**Battery walking robot that fires foam rings**

**Who it is for**
- Children of three and over, who want a robot that moves, shoots and can be played with by hand.
- Parents, who want it to survive rough handling.

**What it does**
- Walks forward on a smooth floor at 40 mm/s or more, and stands by itself with the power off.
- Fires soft rings from its mouth, at least one a second, to 1 m or further.
- Takes a set of eight rings in one loading.
- Swings its arms as it walks. A child can also pose them, and they stay put.
- Lights its eyes and belly, and plays sounds.

**What it must fit**
- Our foam ring: 33 mm outside, 13 mm hole, 4 mm thick, 0.3 g.
- AA cells, at most 14.5 x 50.5 mm, giving 6 V.
- A window box 210 mm wide, 140 mm deep and 290 mm high inside, with arms down and the legs wherever they stop.

**Limits**
- At most 700 g with cells.
- EN 71-1: a press of 110 N on the head and a pull of 90 N on an arm.
- No damage when a child holds the legs of the walking robot, or when a ring jams.
- The battery compartment opens only with a tool, and its fasteners can't get lost.

**Look**
- White body with trim in a second colour, which changes between versions. No paint on the outside.

**Volume and maker**
- 100,000 a year.
- We mould and assemble toys in our own works. Our moulds open straight, and slides are scarce.
- Assemblers have screwdrivers and small hand presses. Nothing may need adjusting by feel.

## Design

**What a child does to it**

Three loads matter more than walking: 110 N down on the head, 90 N outward on an arm, and hands that hold the legs while the motor runs. At the 700 g limit the robot weighs 6.9 N. I allow a fifth of that, 1.4 N, as drag on the floor.

**Walking without balancing**

A robot that lifts one foot must bring its weight over the other. With feet 65 mm between centres and 43 mm wide, each sole ends 10.8 mm short of the middle, so it would fall sideways. Feet that overlap the middle would have to pass round each other. Both feet therefore stay on the floor and shuffle.

Each foot stands on two rollers that turn forward only, held by a nylon pawl in a 12-tooth ratchet. The legs swing in opposition: one foot locks and pushes while the other rolls. A second link, 11 mm behind each leg, makes a parallelogram and keeps the sole level. The two ankles never differ by more than 0.4 mm in height.

A 4 mm crank, 20 mm above the hip, swings each leg by asin(4/20) = 11.5 degrees each way. Over a 65.5 mm leg that is 26 mm a step, or 52 mm a turn. The ratchets lose about 4 mm of it.

**From motor to step**

Drag of 1.4 N at 65.5 mm is 92 N·mm at each hip. With the crank pins 16 and 24 mm from the hip axis, the crank needs 92 x 4/16 + 92 x 4/24 = 38 N·mm.

A size 130 motor gives 0.7 mN·m at 8,000 rpm. Four spur stages, 36:10 and three of 32:10, make 118 to 1. At 90 % a stage they deliver 54 N·mm at 68 rpm. A worm of the same ratio at 40 % would deliver 33 N·mm, which is too little.

Stalled, the motor could put 0.28 N·m into the crank. A sprung clutch with six ridges lets go at about 0.13 N·m, which is 14 N on the crank wheel's teeth. Whether they bear many such slips has to be worked out. The clutch's value depends on friction and must be measured. The wheels are acetal; the first three run greased on 1.5 mm steel pins, and the last on the crankshaft.

**The gearbox as skeleton**

The drive needs a stiff case anyway, so its two ABS halves also carry the hips, the board and, during assembly, the arms. Pegs place it in the torso.

Both legs and both levelling links hang on two 4 mm steel pins that run right through. The press acts 15 mm behind the hips and the link is 11 mm behind, so each link takes 55 x 15/11 = 75 N with the legs upright. At 13.6 mm from the pin's seat that is 1,020 N·mm, or 160 MPa in the pin. Cold-drawn C10C steel yields at about 300 MPa and bears it; a moulded stud of the same size would break. The pins are cold headed, with a clip on the far end. The link is a channel of 6.5 x 5 mm, estimated to buckle at about 230 N.

**Arms that swing and pose**

A motor for the arms would add weight and wiring. Instead a link from each leg rocks a shoulder crank, and the arm swings about 16 degrees each way, against its leg. The arm sits on this crank under a 20 N spring. With friction of 0.2 at two faces of about 3.8 mm radius it holds 30 N·mm, against about 14 for an arm of 36 g with its weight 40 mm out. The elbow is moulded bent, which saves a joint.

A pull runs through the inner arm shell, a washer and a screw into the acetal shaft, whose 12.2 mm collar bears behind a rib in the torso. It bends the end of the shell round the shoulder hub. At 1.6 mm, like the other walls, I estimate that the shell would bear about 65 N as a lasting load, 25 N too little. That end is therefore 2.4 mm thick. Strength in bending grows with the square of the thickness, so it bears about 65 x 1.5 x 1.5 = 146 N.

**Throwing a ring**

A cocked plunger could throw 0.3 g, but it gives no spin. A rubber-tyred roller on one side and a free idler on the other leave a 31 mm gap, so they pinch the ring by 2 mm and spin it. At 15,000 rpm the 16.8 mm tyre runs at 13 m/s, and the ring leaves at half that at most.

The launcher has its own motor in the head; sharing the walking motor would take a shifting drive through the neck. The same shaft works the feeder through 164 to 1 and a 9 mm crank: 92 strokes a minute, 18 mm long. Three sprung arms in the train click over at about 9 N on the feeder in mid-stroke, and at more near its ends, so a jam should do no harm. Rings drop in from above when the helmet is tipped back. Greased O-rings at its ears hold it where it is put.

**Shells and colour**

Head and torso split front from back, limbs left from right, so each half leaves a straight-opening mould. Walls are 1.6 mm with 1 degree of draft, and edges where steel shuts on steel lean 3 degrees. The helmet, bored at both ears, takes slides. Tapping screws of 2.3 mm close the halves.

Coloured trim comes as separate mouldings, so a new version needs only other pellets. The panels are pegged and cemented. The only coated mouldings, the lamp reflectors, lie behind clear plastic.

**Cells and wires**

Four AA cells stand side by side in the back. The largest fit: the bay has 14.7 mm for their 14.5, and 55.6 mm for their 50.5 and the contacts. The door has two tabs and two screws, each kept by a nylon washer. A slide switch breaks the plus lead. One board sits behind the gearbox, with a resettable fuse for each motor. Four leads pass the neck, and none enter the limbs. No two plugs are alike.

**Building and opening it**

1. Pins, gears, motor and crankshaft go into the right gearbox half; the left half closes it. Press nests set the cranks half a turn apart.
2. Feet close round rollers and pawls, and legs round the ankles. The two hip pins go through and are clipped.
3. The arms slip onto stubs on the gearbox.
4. The head closes round the finished launcher.
5. Works, board and head are laid in the chest, and six screws hold the back.

Those six screws reopen the torso. The leads of the back have a loop that lets it stand 80 mm off. The legs don't reopen cleanly, because cemented knee caps cover a screw in each.

**Check against the brief**

- Box: met. 184 mm wide of 210, 123 mm deep of 140 at full stride, 256 mm high of 290.
- Mass: about 560 g with cells, an estimate; to be weighed.
- Walking: 48 mm a turn at 68 rpm is 54 mm/s; to be tested on real floors.
- Standing: to be tested. The cells lie 8 mm behind the heel rollers when the feet are level, so a skid at each heel catches a backward lean.
- Ring rate: met at the motor's working speed, 1.5 a second against one.
- Range: to be tested. Without air drag, a level shot from 0.19 m up lands at 1.3 m at the full 6.6 m/s, but short of 1 m below 5.1 m/s.
- Eight rings: met. They need 32 mm of a column over 50 mm high, whose 34.5 mm bore passes their 33.
- Arms: they swing about 16 degrees each way. Whether they hold a pose is to be tested, since that rests on friction.
- Lights and sound: to be tested. Three lamps and a speaker are there, but the board's circuit is only outlined and has to be designed first.
- Press of 110 N: open until the hip pins are changed, then to be tested, above all in full stride. One foot may then bear on its heel roller alone, 28 mm behind the ankle, which puts 55 x 28/11 = 140 N on its link and about 300 MPa in the pin. C10C yields there, so the pin must change to a heat-treated steel.
- Pull of 90 N: to be tested, above all at the end of the inner arm shell. Its 146 N as a lasting load rests on an estimate.
- Held legs and jams: to be tested at both clutches.
- Battery access, and colour without paint: met. The door's screws can't get lost, since their 4 mm washers don't pass its 2.6 mm holes.
- Making: open. The helmet takes slides, which are scarce, and cement, hot melt and soldering go beyond the tools listed, so the works must confirm them for 100,000 a year. The motor pinion needs a press stop for its depth.

design.py (build123d, millimetres) builds the pieces and their assembly, and ends with product, the parts list, where each made piece names the folder of its shop programs. Its other words: bodies: what moves as one, the first standing still; joins: how the copies of a body hold; joints: a tree, each at 0 in the pose drawn; holds_by: the pair that keeps a setting, or hand, or load; stops: copies that meet at the end of a range; loops: pins that close a linkage; couples: gears, screws, belts and cables; followers: pushed along until they touch; rolls: how it runs on the floor; springs: their two ends; cables: drawn only; order: each copy with the way it comes from, and how far; show: about six seconds of the product at work; comes_out: pulls right out; along: threaded on before the wire is fixed; beside: lies by the product; pushed: stays until it is moved on; yearly: how many are made in a year; spec: the ratings, loads, sizes and flows of such a product; drives: what moves each axis; tools: tool points with their payload; balances: it walks, flies, swims or balances. Part 1 of 4:

FILE: design.py
"""Walking toy robot that fires foam rings from its mouth. X runs to its left, Y backward, Z up."""

import math
from bisect import bisect
from functools import cache
from itertools import accumulate, pairwise

from build123d import *


# Mouldings
WALL = 1.6
RIB = 1.2
DRAFT = 1.0  # degrees, on shells
FINE_DRAFT = 0.7  # degrees, on ribs, posts and bores
SHUT_OFF = 3.0  # degrees, on edges at which cavity and core shut on each other
CORNER, FINE_CORNER = 0.8, 0.6  # radii of the inside corners between walls, and between thin ones
GATE_ROOM, GATE_POCKET_D = 0.55, 3  # for a gate's vestige, where another piece lies over it
PLAY = 0.25  # running fits
SEAT = 0.1  # seats and cemented pegs
CEMENT = 0.06  # gap under a cemented panel
TRIM = 1.3  # thickness of the blue panels
LEAD_IN = 0.3
PEG_D = 2.4  # locates a panel

# Tapping screws 2.3 and their bosses
SCREW_D, SCREW_HEAD_D, SCREW_HEAD_H = 2.3, 4.4, 1.9
SCREW_L, LONG_SCREW_L = 8, 13
PILOT_D, CLEARANCE_D, POST_D, POCKET_D, WELL_D = 1.8, 2.6, 4.4, 4.9, 7.1

# Skeleton
EAR_Z = 212
SHOULDER_Z, ARM_X = 150, 70.5
HIP_Y, HIP_Z, LEG_X = -15, 96, 32.5
LEG_L, ANKLE_Z = 65.5, 31
LINK_OFFSET = 11  # levelling link behind the leg's axes
CRANK_RISE, CRANK_R = 20, 4  # crank above the hips, and its throw
CRANK_POSE = 45  # the right crank pin, degrees back from the top
ARM_POSE = {1: 3, -1: 45}  # left and right arm, degrees forward

# Head: rows of height, half width, depth and fullness of the face, depth and fullness of the back
HEAD_ROWS = [(169.5, 18, 17, 2.1, 17, 2), (171, 25, 24, 2.2, 21.5, 2), (174.5, 33, 31.5, 2.3, 24, 1.8), (180, 39, 37, 2.3, 26.5, 1.7), (187.5, 42.3, 40.5, 2.3, 32.2, 1.7),
             (197, 43.2, 42.8, 2.3, 37.6, 1.9), (209, 43.2, 43.5, 2.3, 40.5, 2), (219, 42.6, 41.6, 2.3, 40, 2), (227, 41, 37.7, 2.15, 37.7, 2), (236, 37, 32.7, 2, 32.7, 2),
             (244, 28.5, 25, 2, 25, 2), (249.5, 18, 15.8, 2, 15.8, 2), (251.5, 11, 9.5, 2, 9.5, 2)]
MUZZLE_SIDE = [(-20, 198), (-44, 196.8, 3), (-48.2, 195.4, 1.5), (-48.2, 186, 6), (-41, 179, 14), (-30, 174.3, 14), (-20, 174)]
MUZZLE_W, MUZZLE_Y, MUZZLE_FLARE = 39, -48.2, 16
MOUTH_W, MOUTH_H, MOUTH_Z = 35, 5, 191
BROW_PAD = [(-7, 220.5), (7, 220.5), (9, 224.6), (-9, 224.6)]  # the helmet shuts on it
BROW_BAND, BROW_RISE = [(8.4, 224.3), (21, 223.4), (24, 226.8), (8.4, 227.6)], 0.4
NECK_R, NECK_Z = 20.3, 168.7
NECK_PAD = [(16.5, 172.5), (22, 173), (34, 177.6), (34, 165), (16.5, 165)]  # thickens the floor where the head bears on the chest
NECK_STEM = [(15, 0), (9.5, 9.3), (-9.5, 9.3), (-15, 0), (-9.5, -9.3), (9.5, -9.3)]  # a hexagon, so that the head can't turn
EYE_X, EYE_Z = 19.3, 209
EYE = [(-8.5, 12, 0.8), (-14.3, 0, 16), (-8.5, -12, 0.8), (13, -12, 11.5), (13, 12, 11.5)]
LENS_R, LENS_T, LENS_CENTRE_X = 42.8, 1.2, 1.5
EYE_FLOOR, PUPIL_D, PUPIL_H = 27.3, 9, 9.2  # the floor of each eye's pocket lies this far ahead of the ears
LENS_SKIRT, PUPIL_FLANGE_D, PUPIL_FLANGE_T = 1.1, 11, 1
EYE_GATE_SLOT, EYE_GATE_SLOT_H = (-15.5, -1.7, -7.4, 1.7, 1), 2  # through the floor and the foot of each pocket, for the gates of lens and reflector
HEAD_SCREWS = [(24, 233, 10), (30, 182, 6)]  # x, z, and how far ahead the halves meet
EAR_D, EAR_X, EAR_H = 22.5, 48.7, 6.5
EAR_JOURNAL_D, EAR_SPIGOT_D, HEAD_SIDE_X = 11, 8, 43.3
O_RING_BORE, O_RING_CORD, O_RING_SEAT_D, O_RING_X = 10.5, 1.5, 13.3, 47.1  # greased and squeezed 20 %, the rings hold the helmet where it is put
O_RING_GROOVE_W, EAR_RIBS = 2, 8  # from the floor of the helmet's seat to the ribs on the ear cap's stem

# Helmet: an ellipsoid about the ears with flat sides
HELMET_A, HELMET_R, HELMET_X, HELMET_WALL = 50.2, 43.2, 46, 1.8
HELMET_SIDE = [(-52, 229), (-23.5, 226.3, 8), (-9.5, 194.5, 9), (9, 196, 9), (15.3, 212, 12), (16.4, 232.6), (29.7, 259.6), (29.7, 270), (-52, 270)]
BAND_SIDE = [(-54, 234.5), (-20, 232, 12), (-11, 213), (-11, 185), (-54, 185)]
BAND_RISE, EAR_BOSS_D = 1.6, 27
HELMET_RIDGE = [(20, 25.5), (36.6, 25.5), (38.1, 26.9, 0.8), (32.6, 34.4, 30), (23, 42), (20, 42)]  # radius, x; one on each side of the crown
HELMET_TAB = [(-5, 225), (5, 225), (7.5, 230), (-7.5, 230)]
HELMET_GATE_FLAT, CROWN_POCKET_H = 0.1, 0.5  # the gate stands on a flat, in a pocket of the crown
CROWN_W, CROWN_Z, CROWN_SINK, CROWN_PEG = 50, 235.5, 0.7, (12, -6)
HELMET_OPEN, HELMET_STOP_Z = 105, 179.2  # degrees, at which a ring drops in flat, and the lug that it opens onto

# Torso: rows as for the head
CHEST_ROWS = [(112, 48, 62, 2.6, 22, 3), (119, 51, 67, 2.6, 23, 3), (127, 52, 70, 2.6, 24, 3), (137, 52, 71.5, 2.6, 24, 3), (146, 51, 69, 2.5, 24, 3), (154, 49, 62.5, 2.4, 24, 3),
              (162, 47, 52, 2.3, 23.5, 3), (167.5, 45, 41, 2.2, 22.5, 3), (171, 44, 32, 2.2, 21.5, 3)]
TORSO_TOP = 168.5
CHEST_FRONT = [(41.8, TORSO_TOP, 3), (-41.8, TORSO_TOP, 3), (-41.8, 122, 5), (-24, 113), (24, 113), (41.8, 122, 5)]
WAIST_ROWS = [(97, 33, 54, 2.3, 17, 3), (108, 35.5, 56, 2.3, 19, 3), (128, 36.5, 58, 2.3, 20, 3)]
PELVIS_ROWS = [(73, 11, 35, 2.2, 9, 2.5), (76, 18, 43, 2.2, 12, 2.5), (80, 24, 49.5, 2.2, 15, 2.5), (86, 29.5, 55, 2.3, 18, 2.7), (95, 35, 59.5, 2.3, 20, 3),
               (104, 37.5, 62, 2.3, 21.5, 3), (116, 38.5, 63, 2.3, 22, 3)]
PELVIS_FRONT = [(-46, 75.3), (46, 75.3), (46, 119), (20, 100.5, 50), (-20, 100.5, 50), (-46, 119)]
SHOULDER_BLOCK = {1: [(-1, 49.1, 128, 167.6), (15, 48.7, 129, 166.8), (46, 38, 131, 138)],  # depth, outer x, bottom, top
                  -1: [(-1, 49.1, 128, 167.6), (13, 48.7, 129, 166.8), (21, 39, 133, 160)]}
SKIRT = {1: [(-3, 44.8, 104.5), (22, 44, 102), (35, 33, 97)], -1: [(-3, 44.8, 104.5), (7, 44.4, 104), (13, 34, 99)]}  # depth, outer x, top
LEG_GAP_X, LEG_GAP_Z, LEG_GAP_DEPTH = {1: 18.8, -1: 19.7}, 94.9, {1: 38, -1: 14}  # at the seam; the edges lean, so that the mould shuts on them
BELLY_R, BELLY_CENTRE = 42, (0, -35, 133)
BELLY_LIP, BELLY_LIP_R, BELLY_LIP_Y = (-20, 97.3, 20, 103.5), 30, -57  # the ledge inside, where belly and pelvis meet, is cut back to a blunt edge
BELLY_RIM_R, BELLY_RIM_Z, BELLY_RIM_DEPTH = 26.5, 121.5, 72
WINDOW_A, WINDOW_B, WINDOW_Z, WINDOW_SEAT = 18, 13, 116.5, 58
DOME_R, DOME_CENTRE, FACET = 26, (0, -46.5, 121.5), 5.2
DOME_SCREW, DOME_STRUT, DOME_STRUT_D, DISH_DEPTH, LED_D = (17, 131), (14.8, 111.5), 3.6, 4, 5
COD_SIDE = [(-36, 88), (-57.5, 87, 1.5), (-55, 80, 5), (-48, 76.5, 3), (-36, 76.1)]
COD_W, COD_BUTTON = 17, (0, -53.5, 90.5, 7)  # the button's centre and radius
ARC_R = 24.4
ARC_INNER = [(18.8, 108.5), (21.2, 117, 20), (19, 124.5), (20, 128), (16.6, 132.8), (12.7, 130.8), (6, 133.3), (5, 136.7)]
ARC_PEG = (10, 139)
MARK = [(26, 125.8), (37, 128.2, 2.8), (36.5, 134.5, 2.8), (24, 133)]
MARK_PEG, MARK_BORDER, MARK_BORDER_RISE = (31.5, 130.3), 1.5, 0.6
BADGE_AT, BADGE_SLOPE = (0, -53.6, 162.3), 36
BADGE = [(0, -19.5, 3.6), (8.6, 3.4, 8.5), (5.5, 10.4, 4.2), (-5.5, 10.4, 4.2), (-8.6, 3.4, 8.5)]
BADGE_PAD = [(0, 146, 5), (11, 164, 3.5), (7.5, 169.5), (-7.5, 169.5), (-11, 164, 3.5)]
STRIP_PATH = [(14, -67.2, 144.6), (26.5, -43, 162.6), (35.5, 0, 169.3)]
STRIP_TAB = (0, -22, -4)
STRIP_SECTION = [(-5.7, -3.5), (5.7, -3.5), (4.5, 3.6, 3), (-4.5, 3.6, 3)]  # across, outward
TORSO_SCREWS = [(36.3, 161.4, 8), (42.2, 135.6, 6), (15.7, 82.4, 16)]  # x, z, and how far ahead the halves meet

# Back, with its bay for four AA cells (IEC LR6, 14.5 x 50.5)
PACK = [(31.7, 165.8, 2.5), (-31.7, 165.8, 2.5), (-31.7, 94.6, 2.5), (-19.7, 94.6, CORNER), (-19.7, 76.2, 5), (19.7, 76.2, 5), (19.7, 94.6, CORNER), (31.7, 94.6, 2.5)]
PACK_Y, BAY_Y = 31, 13.8
BAY_X, BAY_BOTTOM, BAY_TOP = 30, 107.4, 163
CELL_D, CELL_L, CELL_ROOM, CELL_PITCH = 14.3, 50.3, 14.7, 14.8
CONTACT_T, CONTACT_W, CONTACT_H, CONTACT_BUTTON, CONTACT_SPRING = 0.5, 11, 13.4, 0.8, 3.8
DOOR_SCREW, DOOR_LUG_W, DOOR_TAB_X, DOOR_TAB_W, DOOR_RIB_H = (24, 102), 10.4, CELL_PITCH, 10, 4.6  # a screw on each side, and a tab between two cells
DOOR_LUG_END = 4.4  # below its screw
DOOR_CUP_D, DOOR_SINK, DOOR_PILOT_L = 7.3, 2, 8.5  # the head lies flush
KEEPER_BORE, KEEPER_D, KEEPER_T, KEEPER_ROOM = 1.7, 4, 0.5, 4  # a nylon washer grips the thread and rises with it in a pocket, so the screw leaves its boss and stays in the door
SWITCH_AT, SWITCH_SIZE, SWITCH_LEVER, SWITCH_TRAVEL = (13.7, 96), (12.7, 6.9, 8), (4, 3, 4), 4
SPEAKER_AT, SPEAKER_D, SPEAKER_SEAT, SPEAKER_PAD_R = (-3.6, 93.4), 23, 0.4, 7.3

# Board, on the two rear pegs of the gearbox, where its sockets lie open until the back goes on
BOARD_Z, BOARD_Y, BOARD_SIZE, BOARD_PEGS, BOARD_RIB_Z = 118.5, 3, (36, 45, 1.2), (136, 114), 120  # its middle, its underside, and the heights of its pegs and rib
SOCKETS = {"head": (-1, 0, 131, 4, 2), "walking motor": (1, 0, 134, 3, 2), "dome": (1, 0, 125, 2, 2), "back": (0, -1, 0, 4, 2.5)}  # its way out in x and z, place on that edge, pins, pitch: no two alike

# Gears of module 0.5, greased, the same in both drives
MODULE, SHIFT, BACKLASH = 0.5, 0.3, 0.05
PINION, FEED_PINION, WHEEL, BIG_WHEEL, CRANK_WHEEL, FEED_WHEEL = 10, 12, 32, 40, 36, 48
OUTPUT_PLAY = 0.08  # the last mesh of each train is set closer by this, since its bearings give way under load
WHEEL_T, PINION_T, STAGE = 2, 3, 2.6  # face widths, and the step from one wheel to the next
PIN_D, GEAR_PIN_D, GEAR_BORE, GEAR_BOSS_D = 2, 1.5, 1.6, 3.35  # the wheels pass the bosses 0.45 clear
PIN_SEAT, PIN_GUIDE = 1.48, 1.52  # a gear's pin is pressed into a blind seat, and its other end is shut in a guide
PIN_GUIDES = (PIN_GUIDE, 1.65, 1.65)  # from the last mesh back: one close guide locates the cover, and the others take up the scatter of the pins' distances
MOTOR_D, MOTOR_FLATS, MOTOR_L, MOTOR_BOSS_D, MOTOR_BOSS_H, MOTOR_TAB_X, MOTOR_SHAFT_L = 20.1, 15.1, 25, 6.1, 1.6, 6.6, 9  # size 130

# Walking gearbox, from the crank axis
CASE = [(-25, 42.5, 3), (21, 42.5, 3), (21, 28.5, 3), (12, 26, 2), (12, -11, 2), (17.5, -15, 3), (17.5, -26.5, 3), (-19, -26.5, 3), (-19, -14, 3), (-25, -8, 3)]
CASE_X, CASE_MEET = 17, 6
CASE_SCREWS = [(-16.5, -5), (5.2, 24), (5.3, -12.4)]
CASE_PEGS = [(-25, 36), (-19, -20), *((BOARD_Y + BOARD_SIZE[2] - HIP_Y, z - HIP_Z - CRANK_RISE) for z in BOARD_PEGS)]  # y of the face that the peg stands on, z
CASE_PEG_D, CASE_PEG_L, CASE_COLLAR_D, GUSSET_H = 4, 5, 6, 9
STUB_D, STUB_BORE, STUB_X = 8.2, 5.6, 39.5  # a stub in each shoulder shaft carries the arm until the torso is shut
WALK_TRAIN = [(CRANK_WHEEL, PINION, 90), (WHEEL, PINION, 180), (WHEEL, PINION, 90), (WHEEL, PINION, 90)]  # each wheel, the pinion that drives it, and the way to that
HEX, CRANK_HUB_D, CRANK_HUB_X, CRANK_PIN_D = 3, 6, 13.5, 4
CLUTCH_D, CLUTCH_T, CLUTCH_HUB_L, RIDGE_H, RIDGE_FLANK = 11, 2.6, 4.5, 0.8, 35  # the ridges let go at 0.13 N m, half of what the stalled motor gives
CLAW_R, CLAW_L, CLAW_ANGLE = 3.5, 6.5, 57  # three claws on the clutch slide between three on its hub
CRANKSHAFT_L, SHAFT_CHAMFER, CLUTCH_SPRING_D, CLUTCH_WIRE = 38.4, 0.2, 6, 0.8
CLIP_X, CLIP_D, CLIP_T, GROOVE_D, GROOVE_W = 12.7, 6, 0.6, 2.3, 0.65  # two E-clips DIN 6799 take the thrust of the clutch spring
GEAR_PIN_X, GEAR_PIN_L = -17.7, 16
HIP_PIN_D, HIP_PIN_END, HIP_HEAD_D, HIP_HEAD_H = 4, 2.2, 6.2, 1.3  # both pins run right through the gearbox and both legs
HIP_CLIP_D, HIP_GROOVE_D = 7, 3.2  # an E-clip DIN 6799 on each
HIP_HUB_D, LINK_HUB_D, HIP_BOSS_X, HIP_BOSS_L, HIP_WEB_T = 7.6, 7, 20.4, 10.4, 2
LEVER_X, LEVER_T, LEVER_LUG = 20.6, 3, (15, 14)  # the lug carries the arm link
LEVER = [(-10, -12, 2), (6.6, -12, 2), (6.6, 6, 2), (19, 11, 3), (18, 18, 3), (7.2, 19.5, 3), (6.5, 30.5, 5), (-6.5, 30.5, 5), (-10, 8, 20)]
ARM_LINK_X, ARM_LINK_T, SHOULDER_CRANK_R, LINK_PIN_L = 27.3, 2.2, 14, 8
LINK_PIN_X = ARM_LINK_X + ARM_LINK_T + 0.2  # the head of a link pin, whose tip stands on the floor of its hole
SHOULDER_SHAFT_D, SHOULDER_RIB_X, SHOULDER_RIB_T, SHOULDER_SPIGOT_D, SHOULDER_HUB_L = 9, 42.4, 2, 6, 4.5
SHOULDER_SPRING_D, SHOULDER_WIRE, SHOULDER_SPRING_L, SHOULDER_WASHER_D, SHOULDER_WASHER_T = 8.5, 0.9, 7, 12, 1

# Launcher
DECK_Z, DECK_T, CHANNEL_H = 188.8, 1.5, 5
DECK = [(17.6, -45.9, 1), (17.6, -32), (26, -27), (34.6, -12), (34.6, -4.4), (38.2, -4.4), (38.2, 4.4), (34.6, 4.4), (34.6, 6.5), (21, 8.5), (17, 20.5), (6, 28.3)]
NOSE_LEDGE, TAIL_SLOT = (11, -39), (9, 23)  # x and y at which the face carries the deck's nose, and the back of the head holds its tail
COVER = [(19, -33, 2), (19, -22), (26.5, -17, 3), (26.5, 6.5, 3), (19, 8)]
MAGAZINE_Y, MAGAZINE_D, MAGAZINE_TOP = 5, 34.5, 248
MAGAZINE_RIM = [(-30, MAGAZINE_TOP), (-14, MAGAZINE_TOP), (7, 246.9, 50), (30, 240.3)]  # it follows the roof of the head, less than a ring's thickness under it
IDLER_AT, IDLER_D, IDLER_BOSS_Z = (22.2, -13), 13, DECK_Z + GATE_ROOM  # the boss keeps the idler's gate off the deck
TYRE_D, TYRE_BORE, TYRE_W = 16, 10.6, 4  # as moulded
FOOT_HUB_D, LAUNCH_HUB_D = 11, 11.8  # the launch tyre is stretched 11 %, twice what its speed swells it
TYRE_Z, TYRE_FLANGE_D, TYRE_FLANGE_T = DECK_Z + 0.4, 13.4, 0.9
FEED_Y, FEED_R, FEED_PIN_D, FEED_HUB_D, FEED_HUB_L = 8, 9, 3, 4, 8
FEED_TRAIN = [(FEED_WHEEL, FEED_PINION, -90), (BIG_WHEEL, PINION, -120), (WHEEL, PINION, -165), (WHEEL, PINION, 134)]
# The feed pinion's three sprung arms click out of the large gear's notches at 0.022 N m, which is 9 N at the feeder's tooth.
SLIP_R, SLIP_T, SLIP_H, SLIP_ARC, SLIP_HUB_D = 6.1, 1.1, 1.5, 84, 3.6  # an arm's radius, thickness, height and free degrees
NOTCH_R, NOTCH_DEPTH, NOTCHES, BIG_WEB = 7.3, 0.5, 12, 0.9
FEEDER_X, FEEDER_T, FEEDER_FRONT, FEEDER_TAIL = 14.1, 2.4, 3.6, 9.5
TOOTH_W, TOOTH_H, TOOTH_FACE, TOOTH_END = 4, 2.2, 6, 11.9  # it draws back 0.75 clear of the ring, which it lifts on a ramp of 23 degrees
TRAY = [(18.5, -23, 4), (25.7, 0, 3), (25.5, 5.5, 2), (14.5, 8), (14, 17.5, 1), (10, 17.5), (8, 13)]
TRAY_Z, LAUNCHER_SCREW, TRAY_POST = 176.8, (23, 3), (14, -18)
FEED_PIN_Z, FEED_PIN_L, IDLER_PIN_Z, IDLER_PIN_L = 175.7, 12, 186.8, 8

# Arm, from the shoulder axis on its seam; +x is outward
PAD_PROFILE = [(-17, 15.2), (-13, 17.1), (-6, 18.6), (0, 19), (6, 18.3), (13, 16.1), (23, 11.2)]  # x, radius
PAD_FRONT = [(-16, 24), (-16, -8, 6), (-10.5, -21), (5.6, -21), (21.7, 12.5, 1.8), (21.7, 24)]
PAD_PANELS = [([(-11.5, -1.5), (-7.5, -13), (0, -13.2), (4.5, -13), (9.5, -1.5), (0, -1.2)], 0.5), ([(-8.5, -2.1), (-5.7, -10.3), (0, -10.5), (2.7, -10.3), (6.5, -2.1), (0, -1.8)], 1.0)]
BARREL_R, BARREL_X, BARREL_RIB_D, BARREL_RIB_AT = 14.5, -21, 3.6, 210  # the rib stands so many degrees from the back over the top
BARREL_FLOOR = 2.4  # thicker than the walls, since a pull on the arm bends it round the hub
CAP_RIBS = [(-14, 16.7), (-8.5, 18.2), (-3, 18.9), (3, 18.8), (9.5, 17.4), (17.5, 14.2)]  # x, radius of the pad under each groove
CAP_FRONT = [(-13.9, -1), (9.5, -1), (18.5, 22), (-13.4, 22)]
UPPER_ARM = [(9.3, -14), (9.3, -21.6), (11, -22.4), (11, -33.6), (9.3, -34.4), (9.3, -44)]  # radius, z
ARM_RIB, HUB_RIB = (6.2, -38, 7.9, -2.5), (4.9, -9, 6.6, 2)  # y and z; a pair of each ties the upper arm to the hub
ELBOW, ELBOW_BEND, ELBOW_D, ELBOW_X = (-2.5, -47), 52, 12, 16.2
FOREARM = [(0, -12.8), (12.3, -11.8, 9), (14.2, 2, 10), (14.4, 13, 10), (13.8, 27, 7), (10.8, 31.3, 2), (0, 31.9)]  # radius, along its axis
FOREARM_RINGS, WRIST = (17, 20.5, 24), 32
ARM_SCREWS = [((0, 10.4), 7), ((-11.5, -54), 3)]  # place, and the x at which the halves meet
FINGER = [(1, -1.2), (6.5, 0.4, 3), (10, -0.6, 3), (14, -5.5, 3), (18, -17.5, 1.7), (21.6, -16.2, 1.7), (17.5, -3.3, 7), (12, 3.2, 7), (6.3, 4.5, 7), (1, 3)]  # along the forearm, x
THUMB = [(0.6, -2.4), (6, -3.6, 3), (11.5, -10.5, 1.7), (14.6, -8, 1.7), (8, 0.2, 5), (0.6, 1.8)]
KNUCKLES = [(12.6, 1.1, -1.4), (17.6, -6, -4.5)]  # the creases of the fingers: floor, and how it runs out
FINGER_W, PALM_R = 4.8, 9.3
THUMB_GAP = 0.7  # beside the first finger, so that the mould's parting can lean between them
HAND_TAB, HAND_PEG = (12, 3, 9), -5.5  # width, thickness, length, and its hole

# Leg, from the hip axis on its seam: rows of height, front, back, half width and fullness
LEG_ROWS = [(-80, -28, 23, 20, 3), (-65, -24.5, 22, 19, 3), (-58, -19.8, 21, 17.5, 3), (-52, -16, 20, 15.6, 3), (-46, -15.5, 19.5, 14, 3), (-38, -15.5, 19, 12.6, 3),
            (-26, -15.5, 19, 11.7, 3), (2, -15.5, 19, 11.5, 3)]
LEG_SIDE = [(0, -3.3), (-30, -9.3), (-32, -56), (-19, -62.5, 20), (-10.5, -76, 2), (8, -78, 8), (14, -63.5, 6), (28, -57.5), (28, -9.3), (8, -6.5), (6, -4.6)]
GUARD_SIDE, GUARD_RISE = [(-34, -38.5), (-7.5, -40.5, 1.5), (-7.5, -53), (-12.5, -60), (-12.5, -80), (-34, -80)], 1.2
GUARD_PLATE = [(-1, -37.6), (10, -38.2, 1.5), (10.6, -45), (12.6, -47.5), (12.6, -52, 1), (10.4, -56.4, 1.5), (-1, -57)]  # x, z
GUARD_PADS, GUARD_PAD_Z = [(2.5, 3.8, 1.2), (7.5, 3.2, 0.8), (15.4, 2.6, 0.4)], -59.5  # outer x, height, rise; each steps down from the last, to leave the mould
THIGH_RINGS, THIGH_RING_W, THIGH_RING_RISE = (-29, -33.4), 2.6, 0.6
GUARD_STUDS = [(-8.5, -49.5, 16.2), (-14.5, -58.5, 16.8)]  # y, z, x
KNEE, KNEE_D, KNEE_X, KNEE_CAP_D = (2, -43.5), 16, 17, 13.5
ANKLE_D, ANKLE_X, ANKLE_CAP_D, CAP_SINK = 22, 20.2, 19.8, 0.5
LEG_SCREWS = [((-1, -19), 2), (KNEE, 6)]
TRUNNION_D, LINK_W, LINK_T, LINK_X, LINK_PEG_D = 6, 6.5, 5, -0.2, 3.5  # ankle pivots, and the levelling link, a channel that buckles at 230 N
RAM_Y, RAM_TOP, RAM_ROD_R, RAM_H, RAM_SEAT_X = -15.3, -7.5, 3.2, 4.5, 6
RAM_BLOCK = [(-4.2, -53.3, 2), (4.2, -53.3, 2), (5.6, -29, 2), (-5.6, -29, 2)]
RAM_PEGS, RAM_LUGS, RAM_LUG_X, RAM_LUG_W = (-33, -48), (-32, -35.8), 6.6, 2.6
HIP_PLATE = [(-8, -1), (-8, -15, 2), (-3, -17), (-1, -25, 2), (7, -25, 2), (11, -1)]
HIP_ROLL, HIP_RING = (-12.5, -11.5, 8.5, 10.5), (1.5, -12.5, 9.5, 13.6)  # y, z, diameter, x

# Foot, from the ankle axis on its seam: rows of y, height, half width and fullness
FOOT_ROWS = [(-49.2, 4, 7, 2.6), (-48.4, 10, 12.5, 2.7), (-46, 17, 16.8, 2.8), (-42, 22, 19.2, 2.9), (-35, 27.3, 20.4, 3), (-26, 30.2, 20.2, 2.9), (-15, 27.5, 19, 2.5), (0, 22.5, 18.2, 2.4),
             (15, 24, 19, 2.7), (28, 27.5, 19.8, 3), (38, 26, 18.5, 3), (42.5, 19, 15, 2.8), (44, 10, 10.5, 2.6), (44.4, 4, 6.5, 2.6)]
SOLE_Z, SOLE_RIM = 1.5, 3.2
SOLE_PLAN = [(-3, -51), (21.7, -49.3, 13), (21.7, -17, 10), (19.5, -6, 10), (19.5, 5, 10), (21.3, 12, 10), (21.3, 44.8, 12), (-3, 46.2)]
TOWER_R, TOWER_X = 17, 11.5
TOE_PANELS = [(-60, -39.5), (-38.5, -28)]  # from y to y, with a groove between them
TOE_PANEL_X, TOE_PANEL_RISE, SIDE_PANEL = 10, 0.5, [(-38, 7, 1.5), (-20, 7, 1.5), (-23, 19, 2), (-35, 18, 2)]  # y, height
HEEL_DISC = (25, 14, 14, 21)  # y, height, diameter, x
HEEL_FIN = [(27, 20), (40, 20), (36, 34, 4), (31.5, 46, 1.6), (27.5, 45, 1.6)]  # y, height
FOOT_SCREWS = [((-41.6, -20), 7), ((6, -22), 7)]
ROLLER_Y, ROLLER_X, AXLE_D = (-28.5, 28), 10, 3  # one-way rollers
ROLLER_SPOKES = 3  # their ends bear on the foot's bosses, and keep the tyres off the sole
RATCHET_TEETH, RATCHET_ROOT, RATCHET_TIP, RATCHET_W, PAWL_AT = 12, 6, 7.2, 4, (8, 8)
PAWL_STOP, PAWL_STOP_D, PAWL_LIFT = (3, 12.5), 2.6, 28  # the pawl can't fall over when the toy is turned upside down
HEEL_SKID = [(38, 2.5), (41, 0.5, 2), (44.6, 0.5, 0.6), (45.2, 2.5)]  # y, height; it catches the toy when it leans back
PAWL = [(0.1, 6.05), (5.2, 6.65), (7.6, 5.6, 1.5), (10.4, 6.4, 1.8), (10.3, 10.4, 2), (6.5, 10.4, 2), (0.1, 7.6)]  # from the roller's axis; it falls by its own weight, so it runs dry

# Foam rings
RING_D, RING_HOLE_D, RING_T = 33, 13, 4
RING_STACK, RING_COUNT = (-67.5, -84.5), 8

SIDE, FRONT, PLAN = Plane.YZ, Plane.XZ, Plane.XY  # sketch planes: (y, z) along x; (x, z) along -y; (x, y) along z
PAST = 1.0  # half bodies run this far past their seam and are trimmed to it
SUBTRACT, INTERSECT = Mode.SUBTRACT, Mode.INTERSECT


def slope(degrees):
    return math.tan(math.radians(degrees))


def turn(point, degrees):
    c, s = math.cos(math.radians(degrees)), math.sin(math.radians(degrees))
    return point[0] * c - point[1] * s, point[0] * s + point[1] * c


def rectangle(u0, v0, u1, v1, radius=0):
    return [(u0, v0, radius), (u1, v0, radius), (u1, v1, radius), (u0, v1, radius)]


def flipped(points, side=-1):
    return [(side * u, *rest) for u, *rest in points]


def shifted(points, du, dv):
    return [(u + du, v + dv, *rest) for u, v, *rest in points]


def outline(points, grow=0.0):
    """The closed wire through corners (u, v) or (u, v, radius), moved outward by grow."""
    corners = [Vector(p[0], p[1]) for p in points]
    sense = math.copysign(1, sum(a.cross(b).Z for a, b in zip(corners, corners[1:] + corners[:1])))
    runs = []
    for k, corner in enumerate(corners):
        come, go = (corner - corners[k - 1]).normalized(), (corners[(k + 1) % len(corners)] - corner).normalized()
        bend = math.atan2(come.cross(go).Z, come.dot(go))
        corner += Vector(come.Y + go.Y, -come.X - go.X) * (sense * grow / (1 + come.dot(go)))
        radius = points[k][2] if len(points[k]) > 2 else 0
        if radius:
            radius = max(radius + grow * sense * math.copysign(1, bend), 0.2)
            lead = radius * math.tan(abs(bend) / 2)
            runs.append([corner - come * lead, corner + (go - come).normalized() * (radius / math.cos(bend / 2) - radius), corner + go * lead])
        else:
            runs.append([corner])
    edges = []
    for run, following in zip(runs, runs[1:] + runs[:1]):
        edges += [Edge.make_three_point_arc(*run)] if len(run) == 3 else []
        edges.append(Edge.make_line(run[-1], following[0]))
    return Wire(edges)


def prism(plane, points, start, end, draft=0.0, grow=0.0):
    """An outline drawn on plane and extruded from start to end; it narrows toward end by the draft."""
    first = plane.offset(start) * outline(points, grow)
    if not draft:
        return Solid.extrude(Face(first), plane.z_dir * (end - start))
    return Solid.make_loft([first, plane.offset(end) * outline(points, grow - abs(end - start) * slope(draft))], ruled=True)


def rounded(solid, way, radius):
    """The solid with a fillet round the face that lies furthest along way."""
    return solid.fillet(radius, solid.faces().sort_by(Axis((0, 0, 0), way))[-1].edges()) if radius else solid


def rod(plane, at, d, start, end, draft=0.0):
    """A round of diameter d at start, normal to plane; it narrows toward end by the draft."""
    base, length = axis_plane(plane, at, start, end), abs(end - start)
    return Solid.make_cone(d / 2, d / 2 - length * slope(draft), length, base) if draft else Solid.make_cylinder(d / 2, length, base)


def turned(profile, plane=PLAN, grow=0.0):
    """A profile of (radius, height) corners revolved about the plane's normal."""
    section = Plane(plane.origin, plane.x_dir, -plane.y_dir) * outline(profile, grow)
    return Solid.revolve(Face(section), 360, Axis(plane.origin, plane.z_dir))


def axis_plane(plane, at, start, end):
    return Plane(plane.from_local_coords((*at, start)), plane.x_dir * 0.8 + plane.y_dir * 0.6, plane.z_dir * math.copysign(1, end - start))


def peg(plane, at, d, root, tip, draft=FINE_DRAFT):
    """A drafted pin of diameter d at its root, with a lead-in at its tip."""
    length = abs(tip - root)
    r = d / 2 - length * slope(draft)
    return turned([(0, 0), (d / 2, 0), (r, length - LEAD_IN), (r - 0.7 * LEAD_IN, length), (0, length)], axis_plane(plane, at, root, tip))


def bore(plane, at, d, floor, mouth, draft=FINE_DRAFT):
    """A drafted hole of diameter d at its floor, with a lead-in at its mouth."""
    length = abs(mouth - floor)
    r = d / 2 + length * slope(draft)
    return turned([(0, 0), (d / 2, 0), (r, length - LEAD_IN), (r + 0.7 * (LEAD_IN + 0.1), length + 0.1), (0, length + 0.1)], axis_plane(plane, at, floor, mouth))


def ball(centre, radius):
    """A sphere whose poles lie on x and whose seam lies behind."""
    return Solid.make_sphere(radius, Plane(centre, (0, 1, 0), (1, 0, 0)))


def beyond(plane, side=1, level=0.0):
    """All that lies on one side of a plane."""
    return prism(plane, rectangle(-300, -300, 300, 300), level, level + side * 300)


def through(rows, count=240):
    """Many rows on curves that pass through the given ones and never overshoot them."""
    steps = [math.hypot(b[0] - a[0], max(abs(v - u) for u, v in zip(a[1:4], b[1:4]))) for a, b in zip(rows, rows[1:])]
    rates = [[(v - u) / h for u, v in zip(a, b)] for a, b, h in zip(rows, rows[1:], steps)]
    slopes = [rates[0], *([2 * p * q / (p + q) if p * q > 0 else 0 for p, q in zip(a, b)] for a, b in zip(rates, rates[1:])), rates[-1]]
    marks, out = [0, *accumulate(steps)], []
    for i in range(count):
        s = marks[-1] * i / (count - 1)
        k = min(bisect(marks, s) - 1, len(steps) - 1)
        t, h = (s - marks[k]) / steps[k], steps[k]
        out.append([(1 + 2 * t) * (1 - t) ** 2 * a + t * (1 - t) ** 2 * h * p + t * t * (3 - 2 * t) * b + t * t * (t - 1) * h * q for a, b, p, q in zip(rows[k], rows[k + 1], slopes[k], slopes[k + 1])])
    return out


def inset_rows(rows, inset):
    """The rows of a body whose surface lies inset inside that of the given rows."""
    curves = []
    for column, outward in ((1, -1), (2, 1), (3, 1)):
        curve = []
        for k, row in enumerate(rows):
            a, b = rows[max(k - 1, 0)], rows[min(k + 1, len(rows) - 1)]
            along = Vector(b[0] - a[0], b[column] - a[column]).normalized()
            point = row[0] + inset * outward * along.Y, row[column] - inset * outward * along.X
            curve += [point] if not curve or point[0] > curve[-1][0] else []
        curves.append(curve)
    curves.append([(row[0], row[4]) for row in rows])

    def read(curve, s):
        k = min(max(bisect(curve, (s,)), 1), len(curve) - 1)
        (s0, v0), (s1, v1) = curve[k - 1], curve[k]
        return v0 + (v1 - v0) * (s - s0) / (s1 - s0)

    first, last = max(c[0][0] for c in curves[:3]), min(c[-1][0] for c in curves[:3])
    places = [first + (last - first) * (1 - math.cos(math.pi * k / 200)) / 2 for k in range(201)]
    return [(s, *(read(curve, s) for curve in curves)) for s in places]


def half_section(s, a0, a1, depth, fullness, lean):
    """Half a superellipse from a0 to a1 that leans in from the seam, for draft."""
    mid, half, high = (a0 + a1) / 2, (a1 - a0) / 2, depth + PAST
    lean = min(lean * high, 0.5 * half)
    angles = [math.pi * k / 200 for k in range(201)]
    rises = [0, *(math.sin(t) ** (2 / fullness) for t in angles[1:-1]), 0]
    fine = [Vector(s, mid + (half - lean * r) * math.copysign(abs(math.cos(t)) ** (2 / fullness), math.cos(t)), high * r - PAST) for t, r in zip(angles, rises)]
    run = [0, *accumulate((b - a).length for a, b in zip(fine, fine[1:]))]
    spots = [(bisect(run, length := run[-1] * k / 12) - 1, length) for k in range(1, 12)]
    points = [fine[0], *(fine[i] + (fine[i + 1] - fine[i]) * ((length - run[i]) / (run[i + 1] - run[i])) for i, length in spots), fine[-1]]
    ends = [Vector(0, -lean, way * high).normalized() * (run[-1] / 12) for way in (1, -1)]
    return Wire([Edge.make_spline(points, ends, parameters=list(range(13)), scale=False), Edge.make_line(fine[-1], fine[0])])


def half_body(rows, plane, inset=0.0, sections=16):
    """A smooth half body through rows (along, from, to, depth, fullness), in the plane's x, y and z; its seam is the plane."""
    rows = through(inset_rows(through(rows), inset), sections)
    near = [(rows[max(k - 1, 0)], rows[min(k + 1, len(rows) - 1)]) for k in range(len(rows))]
    steep = [min(math.hypot(1, max(abs(b[1] - a[1]), abs(b[2] - a[2])) / (b[0] - a[0])), 4) for a, b in near]
    return Solid.make_loft([plane * half_section(*row, slope(1.2) * k) for row, k in zip(rows, steep)])


def upright_body(rows, side, inset, sections=16):
    """The front (side 1) or back (side -1) of a head or torso table."""
    rows = [(z, -half, half, *(rest[:2] if side > 0 else rest[2:])) for z, half, *rest in rows]
    return half_body(rows, Plane((0, 0, 0), (0, 0, 1), (0, -side, 0)), inset, sections)


def oval(plane, at, a, b, start, end, draft):
    """An ellipse of half axes a and b at start; it narrows toward end by the draft."""
    less = abs(end - start) * slope(draft)
    return Solid.make_loft([plane.offset(w) * Pos(*at) * Wire([Edge.make_ellipse(a - k, b - k)]) for w, k in ((start, 0), (end, less))], ruled=True)


def hexagon(across_flats):
    return [turn((across_flats / math.sqrt(3), 0), 60 * k) for k in range(6)]


def stadium(u0, u1, width):
    return rectangle(u0 - width / 2, -width / 2, u1 + width / 2, width / 2, width / 2 - 0.1)


def gear_outline(teeth, shift, lift=0.0):
    """An involute spur gear of 20 degrees, with a tooth on +x."""
    pitch = MODULE * teeth / 2
    base, root, tip = pitch * math.cos(math.radians(20)), pitch - MODULE * (1.25 - shift), pitch + MODULE * min(1 + shift, 1.2)

    def half_angle(radius):
        pressure = math.acos(min(base / radius, 1))
        thickness = MODULE * (math.pi / 2 + 2 * shift * slope(20)) - BACKLASH
        return math.degrees(thickness / (2 * pitch) + slope(20) - math.radians(20) - math.tan(pressure) + pressure)

    radii = (max(root, base), (2 * max(root, base) + tip) / 3, tip)
    flanks = [[Vector(*turn((r, 0), 360 * k / teeth + way * half_angle(r)), lift) for r in (root, *radii)[::-way]] for k in range(teeth) for way in (-1, 1)]
    edges = []
    for k, (flank, following) in enumerate(zip(flanks, flanks[1:] + flanks[:1])):
        foot, arc = (flank[2:], flank[:3]) if k % 2 else (flank[:2], flank[1:])
        edges += [Edge.make_three_point_arc(*arc), Edge.make_line(flank[-1], following[0])] + ([Edge.make_line(*foot)] if root < base else [])
    return Face(Wire(edges))


def train(start, stages):
    """The centres of a gear train, from its last wheel back to the motor."""
    centres = [start]
    for k, (wheel, pinion, way) in enumerate(stages):
        step = turn((MODULE * (wheel + pinion) / 2 - (0 if k else OUTPUT_PLAY), 0), way)
        centres.append((centres[-1][0] + step[0], centres[-1][1] + step[1]))
    return centres


def meshed(angle, stages):
    """The angles at which the gears of a train stand in mesh with its last wheel."""
    angles = [angle]
    for wheel, pinion, way in stages:
        angles.append((way + 180 + 180 / pinion + (way - angles[-1]) * wheel / pinion) % (360 / pinion))
    return angles


def sector(inner, outer, start, end):
    """The part of a ring that lies between two angles."""
    inside, outside = ([Vector(turn((r, 0), angle)) for angle in (start, (start + end) / 2, end)] for r in (inner, outer))
    return Face(Wire([Edge.make_three_point_arc(*outside), Edge.make_line(outside[2], inside[2]), Edge.make_three_point_arc(*inside[::-1]), Edge.make_line(inside[0], outside[0])]))


# A screwed joint: a post on one half, a well on the other. meet is the level at which they meet, way the side of the post.

def post(plane, at, meet, way):
    return rod(plane, at, POST_D, meet, meet + 40 * way, -FINE_DRAFT)


def pilot(plane, at, meet, way, depth=7.5):
    return bore(plane, at, PILOT_D - 2 * depth * slope(FINE_DRAFT) + 0.04, meet + depth * way, meet)


def well(plane, at, meet, way, end=None):
    return rod(plane, at, WELL_D, meet + way, meet - 70 * way if end is None else end, -FINE_DRAFT)


def pocket(plane, at, meet, way):
    """The room for the driver and the head, the screw's hole, and the seat of the post."""
    return [rod(plane, at, POCKET_D, meet - WALL * way, meet - 75 * way, -FINE_DRAFT), rod(plane, at, CLEARANCE_D, meet - 2 * way, meet + 0.5 * way), rod(plane, at, POST_D + 2 * SEAT, meet, meet + 1.5 * way)]


def screw_place(plane, at, meet, way):
    return Plane(plane.from_local_coords((*at, meet - WALL * way)), plane.x_dir, plane.z_dir * -way).location


def both_sides(screws):
    return [((side * x, z), meet) for x, z, meet in screws for side in (1, -1)]


def mirrored(part):
    with BuildPart() as other:
        add(part.mirror(Plane.YZ))
    return other.part


# Outer forms. With an inset they give the room inside a shell; side 1 is the front or the outer half.

EAR_PLANE = Plane((0, 0, EAR_Z), (0, 0, -1), (1, 0, 0))
BADGE_PLANE = Plane(BADGE_AT, (1, 0, 0), (0, *turn((0, 1), BADGE_SLOPE)))
FOREARM_PLANE = Plane((0, *ELBOW), (1, 0, 0), (0, *turn((0, -1), -ELBOW_BEND)))
HAND_PLANE = Plane(FOREARM_PLANE.offset(WRIST).origin, FOREARM_PLANE.z_dir, FOREARM_PLANE.z_dir.cross(Vector(1, 0, 0)))  # x along the forearm, y outward
CRANK_AT = (HIP_Y, HIP_Z + CRANK_RISE)
SHOULDER_AT = (-HIP_Y, SHOULDER_Z - CRANK_AT[1])  # from the crank axis
WALK_CENTRES = train((0, 0), WALK_TRAIN)
MOTOR_FACE_X = CASE_X - WALL - MOTOR_L
FIRST_WHEEL_X = MOTOR_FACE_X - 0.3 - WHEEL_T - PINION_T
CRANK_WHEEL_X = FIRST_WHEEL_X + 3 * STAGE - 0.2
FEED_CENTRES = train((0, FEED_Y), FEED_TRAIN)
ROLLER_AT = FEED_CENTRES[-1]
DECK_UNDER, COVER_Z = DECK_Z - DECK_T, DECK_Z + CHANNEL_H
FEEDER_Z = DECK_UNDER - 0.2 - FEEDER_T
CELL_XS = [CELL_PITCH * (1.5 - k) for k in range(4)]  # in series, from the plus contact on
CELL_Y = BAY_Y + CELL_ROOM / 2
HELMET_GATE_Z = EAR_Z + HELMET_R - CROWN_SINK - HELMET_GATE_FLAT


@cache
def head_form(side, inset=0.0):
    with BuildPart() as form:
        add(upright_body(HEAD_ROWS, side, inset, 20))
        if side > 0:
            cheeks = prism(FRONT, rectangle(-MUZZLE_W / 2, 160, MUZZLE_W / 2, 210), -MUZZLE_Y + 0.5, 10, -MUZZLE_FLARE, -inset)
            jowls = prism(FRONT, rectangle(-MUZZLE_W / 2 - 5.2, 160, MUZZLE_W / 2 + 5.2, 210), 15, 50, DRAFT, -inset)
            add(prism(SIDE, MUZZLE_SIDE, -30, 30, grow=-inset) & cheeks & jowls)
        collar = turned(rectangle(0, NECK_Z - 1, NECK_R - inset, NECK_Z + 5), Plane((0, 0, 0), (0, side, 0), (0, 0, 1)))
        add(collar & prism(FRONT, rectangle(-30, NECK_Z - 0.05, 30, 190), -2 * side, 30 * side, FINE_DRAFT, -inset))
        add(prism(PLAN, NECK_STEM, NECK_Z - 3.6 - 8 * inset, NECK_Z + 3, grow=-inset))
    return form.part


@cache
def helmet_form(inset=0.0):
    with BuildPart() as form:
        with BuildSketch(Plane(EAR_PLANE.origin, (1, 0, 0), (0, 1, 0))):
            Ellipse(HELMET_A - inset, HELMET_R - inset)
            Rectangle(2 * HELMET_A - 4, HELMET_A, align=(Align.CENTER, Align.MIN), mode=INTERSECT)
        revolve(axis=Axis(EAR_PLANE.origin, (1, 0, 0)))
        add(prism(PLAN, rectangle(-HELMET_A, -18.5, HELMET_A, 18.5), EAR_Z - 22, EAR_Z + 1, FINE_DRAFT))  # the cheeks hang straight
        add(prism(PLAN, rectangle(-HELMET_X, -60, HELMET_X, 60), EAR_Z - 47, EAR_Z + 47, FINE_DRAFT, 0.5 - max(inset, inset * 0.7)), mode=INTERSECT)
    return form.part


@cache
def chest_swell(side, inset=0.0):
    return upright_body(CHEST_ROWS, side, inset, 12)


def belly_rim(grow=0.0):
    return rod(FRONT, (0, BELLY_RIM_Z), 2 * (BELLY_RIM_R + grow + (BELLY_RIM_DEPTH - 20) * slope(7)), 20, 85, 7)


def wedge(rows, side, inset):
    """A block on the torso's side, through rows of (depth, outline)."""
    return Solid.make_loft([FRONT.offset(side * (depth - inset * end)) * outline(points, -inset * (1 + end / 4)) for (depth, points), end in zip(rows, (0, 0.4, 1))], ruled=True)


@cache
def breast(side, inset=0.0):
    return chest_swell(side, inset) & prism(FRONT, CHEST_FRONT, -2 * side, 80 * side, DRAFT, -inset)


def upper_back(inset, corner):
    """The back with the battery pack on it; outside, a fillet runs down each side of the pack."""
    pack = prism(FRONT, PACK, inset - PACK_Y, 4, -FINE_DRAFT, -inset)
    body = (rounded(breast(-1, inset), (0, 1, 0), corner) + rounded(pack, (0, 1, 0), corner)).solid()
    creases = body.edges().filter_by_position(Axis.Y, BAY_Y, PACK_Y - 2).filter_by(lambda edge: abs(abs(edge.center().X) - PACK[0][0]) < 0.5)
    return body if inset else body.fillet(CORNER, creases.sort_by(SortBy.LENGTH)[-2:])


@cache
def torso_form(side, inset=0.0, corner=0.0):
    pelvis = upright_body(PELVIS_ROWS, side, inset, 12) & prism(FRONT, PELVIS_FRONT, -2 * side, 80 * side, DRAFT, -inset)
    ledge = [edge for edge in pelvis.faces().sort_by(SortBy.AREA)[-1].edges() if edge.center().Z > LEG_GAP_Z and edge.center().Y * side < 0]
    with BuildPart() as form:
        add(rounded(breast(side, inset), (0, -1, 0), corner) if side > 0 else upper_back(inset, corner))
        add(upright_body(WAIST_ROWS, side, inset, 5))
        add(pelvis.fillet(corner, ledge) if corner else pelvis)
        for x_side in (1, -1):
            add(wedge([(depth, flipped(rectangle(28, low, x, top, 2.5), x_side)) for depth, x, low, top in SHOULDER_BLOCK[side]], side, inset))
            add(wedge([(depth, flipped([(20, top + 1), (20, 84), (x, 84), (x, top - 10 + depth / 8), (x - 8, top)], x_side)) for depth, x, top in SKIRT[side]], side, inset))
        if side > 0:
            add(rounded(ball(BELLY_CENTRE, BELLY_R - inset) & belly_rim(-inset), (0, -1, 0), corner))
            add((prism(FRONT, BADGE_PAD, 68.5 - inset, 36, -3, 0.3 - inset) & prism(FRONT, CHEST_FRONT, -2, 80, DRAFT, -inset - 0.2)) - beyond(BADGE_PLANE, 1, -inset))
            add(prism(SIDE, COD_SIDE, -COD_W, COD_W, grow=-inset) & prism(FRONT, rectangle(-COD_W / 2, 60, COD_W / 2, 100), 60, 30, -3, -inset))
    return form.part


def strip_plane(side=1):
    """The left (1) or right chest strip lies along y of this plane, whose normal points out of the chest."""
    path = Edge.make_three_point_arc(*flipped(STRIP_PATH, side))
    outward = (path @ 0.5 - path.arc_center).normalized()
    return Plane(path @ 0.5, (path % 0.5).cross(outward), outward)


@cache
def pad_swell(inset=0.0):
    profile = [(x, radius - 1.04 * inset) for x, radius in PAD_PROFILE]
    with BuildPart() as swell:
        with BuildSketch(Plane((0, 0, 0), (1, 0, 0), (0, 1, 0))):
            with BuildLine():
                Spline(*profile)
                Polyline(profile[-1], (profile[-1][0], 0), (profile[0][0], 0), profile[0])
            make_face()
        revolve(axis=Axis.X)
    return swell.part


@cache
def arm_form(side, inset=0.0, corner=0.0):
    """The whole arm; the seams of its rounds lie in the other half."""
    upright = Plane((0, 0, 0), (-side, 0, 0), (0, 0, 1))
    along = Plane(FOREARM_PLANE.origin, (-side, 0, 0), FOREARM_PLANE.z_dir)
    forearm = outline([(-6, FOREARM[0][1]), *FOREARM[1:-1], (-6, FOREARM[-1][1] + 0.4)], -inset)
    with BuildPart() as form:
        add(rounded((pad_swell(inset) & prism(FRONT, PAD_FRONT, -30, 30, grow=-inset)).solid(), (1, 0, 0), corner * (side > 0)))
        add(rounded(rod(SIDE, (0, 0), 2 * (BARREL_R - inset), BARREL_X + inset * BARREL_FLOOR / WALL, -8, -DRAFT), (-1, 0, 0), corner))
        add(turned([(0, UPPER_ARM[0][1]), *((r - inset, z + inset * k) for (r, z), k in zip(UPPER_ARM, (0, -1, -1, 1, 1, 0))), (0, UPPER_ARM[-1][1])], upright))
        with BuildSketch(Plane(along.origin, along.x_dir, -along.y_dir)):
            add(Face(forearm))
            Rectangle(30, 100, align=(Align.MIN, Align.CENTER), mode=INTERSECT)
        revolve(axis=Axis(along.origin, along.z_dir))
        disc = [(0, 2), (ELBOW_D / 2 + 0.4 - inset, 2), (ELBOW_D / 2 - inset, ELBOW_X - 1 - inset, max(1.6 - inset, 0.3)), (0, ELBOW_X - inset)]
        add(turned(disc, Plane((0, *ELBOW), (0, 1, 0), (side, 0, 0))))
    return form.part


@cache
def leg_swell(side, inset=0.0):
    rows = [(z, *sorted((-side * front, -side * back)), half, fullness) for z, front, back, half, fullness in LEG_ROWS]
    return half_body(rows, Plane((0, 0, 0), (0, 0, 1), (side, 0, 0)), inset)


@cache
def leg_form(side, inset=0.0):
    with BuildPart() as form:
        add(leg_swell(side, inset))
        add(rod(SIDE, KNEE, KNEE_D - 2 * inset, side * (KNEE_X - inset), 4 * side, -3))
        add(rod(SIDE, (0, -LEG_L), ANKLE_D - 2 * inset, side * (ANKLE_X - inset), 10 * side, -3))
    return form.part

def sole_plane(side, lift=0.0, lean=1):
    """The sole, which rises from the seam for draft; its normal points up."""
    return Plane((0, 0, SOLE_Z + lift - ANKLE_Z), (0, 1, 0), (-side * lean * slope(FINE_DRAFT), 0, 1))


def foot_swell(side, inset=0.0):
    rows = [(y, -top, top, half, fullness) for y, top, half, fullness in FOOT_ROWS]
    return half_body(rows, Plane((0, 0, -ANKLE_Z), (0, 1, 0), (side, 0, 0)), inset, 28)


@cache
def foot_form(side, inset=0.0, corner=0.0):
    tower = [(0, -2), (TOWER_R - inset, -2), (TOWER_R - 0.5 - inset, TOWER_X - inset, 5 - inset), (0, TOWER_X - inset)]
    y, height, d, x = HEEL_DISC
    shoe = foot_swell(side, inset) - beyond(sole_plane(side, inset), -1)
    blunt = prism(SIDE, rectangle(FOOT_ROWS[0][0], -40, FOOT_ROWS[-1][0], 10), -2 * side, 30 * side, DRAFT, -inset - FINE_CORNER)  # the fillet on the sole runs round these ends
    with BuildPart() as form:
        add(rounded((shoe & blunt).solid(), (0, 0, -1), corner) if corner else shoe)
        add(turned(tower, Plane((0, 0, 0), (0, 0, -1), (side, 0, 0))))
        add(rod(SIDE, (y, height - ANKLE_Z), d - 2 * inset, side * (x - inset), 10 * side, -3))
        add(prism(SIDE, shifted(HEEL_FIN, 0, -ANKLE_Z), -2 * side, side * (6 - inset), 2, -0.8 * inset))
    return form.part


# Head

def eye_outline(side):
    return flipped(shifted(EYE, EYE_X, EYE_Z), side)


def head_openings():
    """The loading hole in the top and the seats of the ear caps."""
    r = MAGAZINE_D / 2 + 0.3
    rear = r + 0.4 - (MAGAZINE_Y + r) * slope(SHUT_OFF)
    hole = [(r + 0.4, 0), (rear, MAGAZINE_Y + r, rear - 0.5), (-rear, MAGAZINE_Y + r, rear - 0.5), (-r - 0.4, 0), (1 - r, MAGAZINE_Y - r, 12.5), (r - 1, MAGAZINE_Y - r, 12.5)]
    return [prism(PLAN, hole, MAGAZINE_TOP - 10, 270), *(rod(SIDE, (0, EAR_Z), EAR_SPIGOT_D + SEAT, side * 40, side * 60) for side in (1, -1))]


def deck_slot(mouth, floor, play):
    """The room for the deck in a rib, from a flared mouth to its floor at these y."""
    lead = mouth + math.copysign(1.5, floor - mouth)
    edges = [(mouth - math.copysign(1, floor - mouth), 1.2), (lead, SEAT), (floor, play)]
    return prism(SIDE, [*((y, DECK_Z + out) for y, out in edges), *((y, DECK_UNDER - out) for y, out in edges[::-1])], -39, 39)


def deck_ribs(side):
    """Two ledges under the deck's nose, or two slotted ribs round its tail."""
    (x, y), top, floor = (NOSE_LEDGE, DECK_Z - 1, DECK[0][1] - 1) if side > 0 else (TAIL_SLOT, DECK_Z + 3, DECK[-1][1] - 0.7)
    ribs = [prism(FRONT, flipped(rectangle(x - RIB / 2, 172, x + RIB / 2, top), x_side), -y, 48 * side, -FINE_DRAFT) for x_side in (1, -1)]
    return [rib - deck_slot(y, floor, 0) for rib in ribs]


def head_shell(side, features):
    """One half of the head with its neck flange, and the ribs that hold the launcher's deck."""
    top = TORSO_TOP - WALL - SEAT
    collar = prism(PLAN, NECK_STEM, top - 5, top + 5, grow=2.6) - prism(PLAN, NECK_STEM, top - 5, top + 5, grow=-WALL / 2)
    flange = collar & prism(FRONT, rectangle(-30, top - WALL - 0.2, 30, top), -2 * side, 20 * side, DRAFT)
    ribs = [prism(FRONT, flipped(rectangle(35, 178, 36.1, DECK_Z + 3), x_side), 0, 40 * side, -FINE_DRAFT) for x_side in (1, -1)]
    pads = [prism(FRONT, flipped(NECK_PAD, x_side), -2 * side, 40 * side, -FINE_DRAFT) for x_side in (1, -1)]
    notch = deck_slot(0, -4.5 * side, 0.05)
    with BuildPart() as shell:
        add(head_form(side))
        add(flange)
        add(beyond(FRONT, -side), mode=SUBTRACT)
        add(head_form(side, WALL).cut(*(rib - notch for rib in ribs), *deck_ribs(side), *pads, *features), mode=SUBTRACT)
        add(head_openings(), mode=SUBTRACT)
    return shell.part


def eye_pocket(side, grow=0.0):
    return rounded(prism(FRONT, eye_outline(side), EYE_FLOOR - grow * WALL / RIB, 50, -FINE_DRAFT, grow), (0, 1, 0), FINE_CORNER + grow)


def eye_gate_slot(side):
    return prism(FRONT, flipped(shifted(rectangle(*EYE_GATE_SLOT), EYE_X, EYE_Z), side), EYE_FLOOR - 2, EYE_FLOOR + EYE_GATE_SLOT_H, SHUT_OFF)


@cache
def make_face_shell():
    screws = both_sides(HEAD_SCREWS)
    motor_top = COVER_Z + DECK_T + MOTOR_L + 0.2
    motor_rib = prism(FRONT, rectangle(-45, motor_top, ROLLER_AT[0] - MOTOR_TAB_X - 1.2, motor_top + 1), 8, EYE_FLOOR - 1.5, -FINE_DRAFT)
    brow = upright_body(HEAD_ROWS, 1, -BROW_RISE, 20) - upright_body(HEAD_ROWS, 1, WALL / 2, 20)
    mouth = rectangle(-MOUTH_W / 2, MOUTH_Z - MOUTH_H / 2, MOUTH_W / 2, MOUTH_Z + MOUTH_H / 2, 0.3)
    with BuildPart() as face:
        add(head_shell(1, [*(post(FRONT, at, meet, 1) for at, meet in screws), motor_rib, *(eye_pocket(side, RIB) for side in (1, -1))]))
        add(prism(FRONT, BROW_PAD, 42.7, 37.2, -5) - head_form(1, WALL / 2))
        add([brow & prism(FRONT, flipped(BROW_BAND, side), 25, 45) for side in (1, -1)])
        add([eye_pocket(side) for side in (1, -1)], mode=SUBTRACT)
        add([rod(FRONT, (side * EYE_X, EYE_Z), LED_D + 1.2, EYE_FLOOR - 2, EYE_FLOOR) for side in (1, -1)], mode=SUBTRACT)
        add([eye_gate_slot(side) for side in (1, -1)], mode=SUBTRACT)
        add([prism(FRONT, mouth, 45, 50), prism(FRONT, mouth, -MUZZLE_Y - WALL / 2, -MUZZLE_Y - WALL - 0.1, -30)], mode=SUBTRACT)  # flared inside, to lead the ring out
        add([pilot(FRONT, at, meet, 1, 11) for at, meet in screws], mode=SUBTRACT)
    return face.part


@cache
def make_head_back():
    screws = both_sides(HEAD_SCREWS)
    with BuildPart() as back:
        add(head_shell(-1, [well(FRONT, at, meet, 1) for at, meet in screws]))
        add([well(FRONT, at, meet, 1, 0) for at, meet in screws])
        add(prism(FRONT, rectangle(-5, HELMET_STOP_Z - 2, 5, HELMET_STOP_Z, 0.4), -29.5, -23, -FINE_DRAFT) - head_form(-1, WALL / 2))  # the open helmet rests on it
        add([cut for at, meet in screws for cut in pocket(FRONT, at, meet, 1)], mode=SUBTRACT)
    return back.part


def helmet_extent():
    return prism(SIDE, HELMET_SIDE, -60, 60) + prism(FRONT, HELMET_TAB, 34, 51)


def crown_extent(grow=0.0):
    return prism(PLAN, rectangle(-CROWN_W / 2, -50, CROWN_W / 2, 50), CROWN_Z - grow, 260, -DRAFT if grow else DRAFT, grow)


@cache
def make_helmet():
    with BuildPart() as helmet:
        add(helmet_form())
        add(helmet_form(-BAND_RISE) & prism(SIDE, BAND_SIDE, -60, 60))
        add([turned(HELMET_RIDGE, Plane(EAR_PLANE.origin, EAR_PLANE.x_dir, (side, 0, 0))) for side in (1, -1)])
        add([rod(SIDE, (0, EAR_Z), EAR_BOSS_D, side * (EAR_X - 0.2), side * (HELMET_X - 0.8), -3) for side in (1, -1)])
        add(helmet_extent(), mode=INTERSECT)
        add(helmet_form(HELMET_WALL), mode=SUBTRACT)
        add(crown_extent(SEAT) - helmet_form(CROWN_SINK), mode=SUBTRACT)
        add(beyond(PLAN, 1, HELMET_GATE_Z), mode=SUBTRACT)
        for side in (1, -1):
            add(turned([(8.1, 0), (9.4, 0), (9.7, 3), (7.9, 3)], axis_plane(SIDE, (0, EAR_Z), side * HELMET_X, side * EAR_X)), mode=SUBTRACT)
            add(bore(SIDE, (0, EAR_Z), EAR_JOURNAL_D + 0.15, side * (HELMET_X - 3), side * (EAR_X - 0.2)), mode=SUBTRACT)
            add(bore(SIDE, (0, EAR_Z), O_RING_SEAT_D, side * (O_RING_X - O_RING_GROOVE_W / 2), side * (EAR_X - 0.2)), mode=SUBTRACT)
        add([rod(PLAN, (side * CROWN_PEG[0], CROWN_PEG[1]), PEG_D + SEAT, 245, 260) for side in (1, -1)], mode=SUBTRACT)
    return helmet.part


@cache
def make_crown():
    with BuildPart() as crown:
        add(crown_extent() & prism(SIDE, HELMET_SIDE, -60, 60))
        add(helmet_form(CROWN_SINK - CEMENT), mode=SUBTRACT)
        add(rod(PLAN, (0, 0), GATE_POCKET_D, HELMET_GATE_Z, HELMET_GATE_Z + CROWN_POCKET_H, 10), mode=SUBTRACT)
        add([rod(PLAN, (side * CROWN_PEG[0], CROWN_PEG[1]), PEG_D, 252, 256) for side in (1, -1)])
        add(helmet_form(CROWN_SINK - TRIM), mode=INTERSECT)
    return crown.part
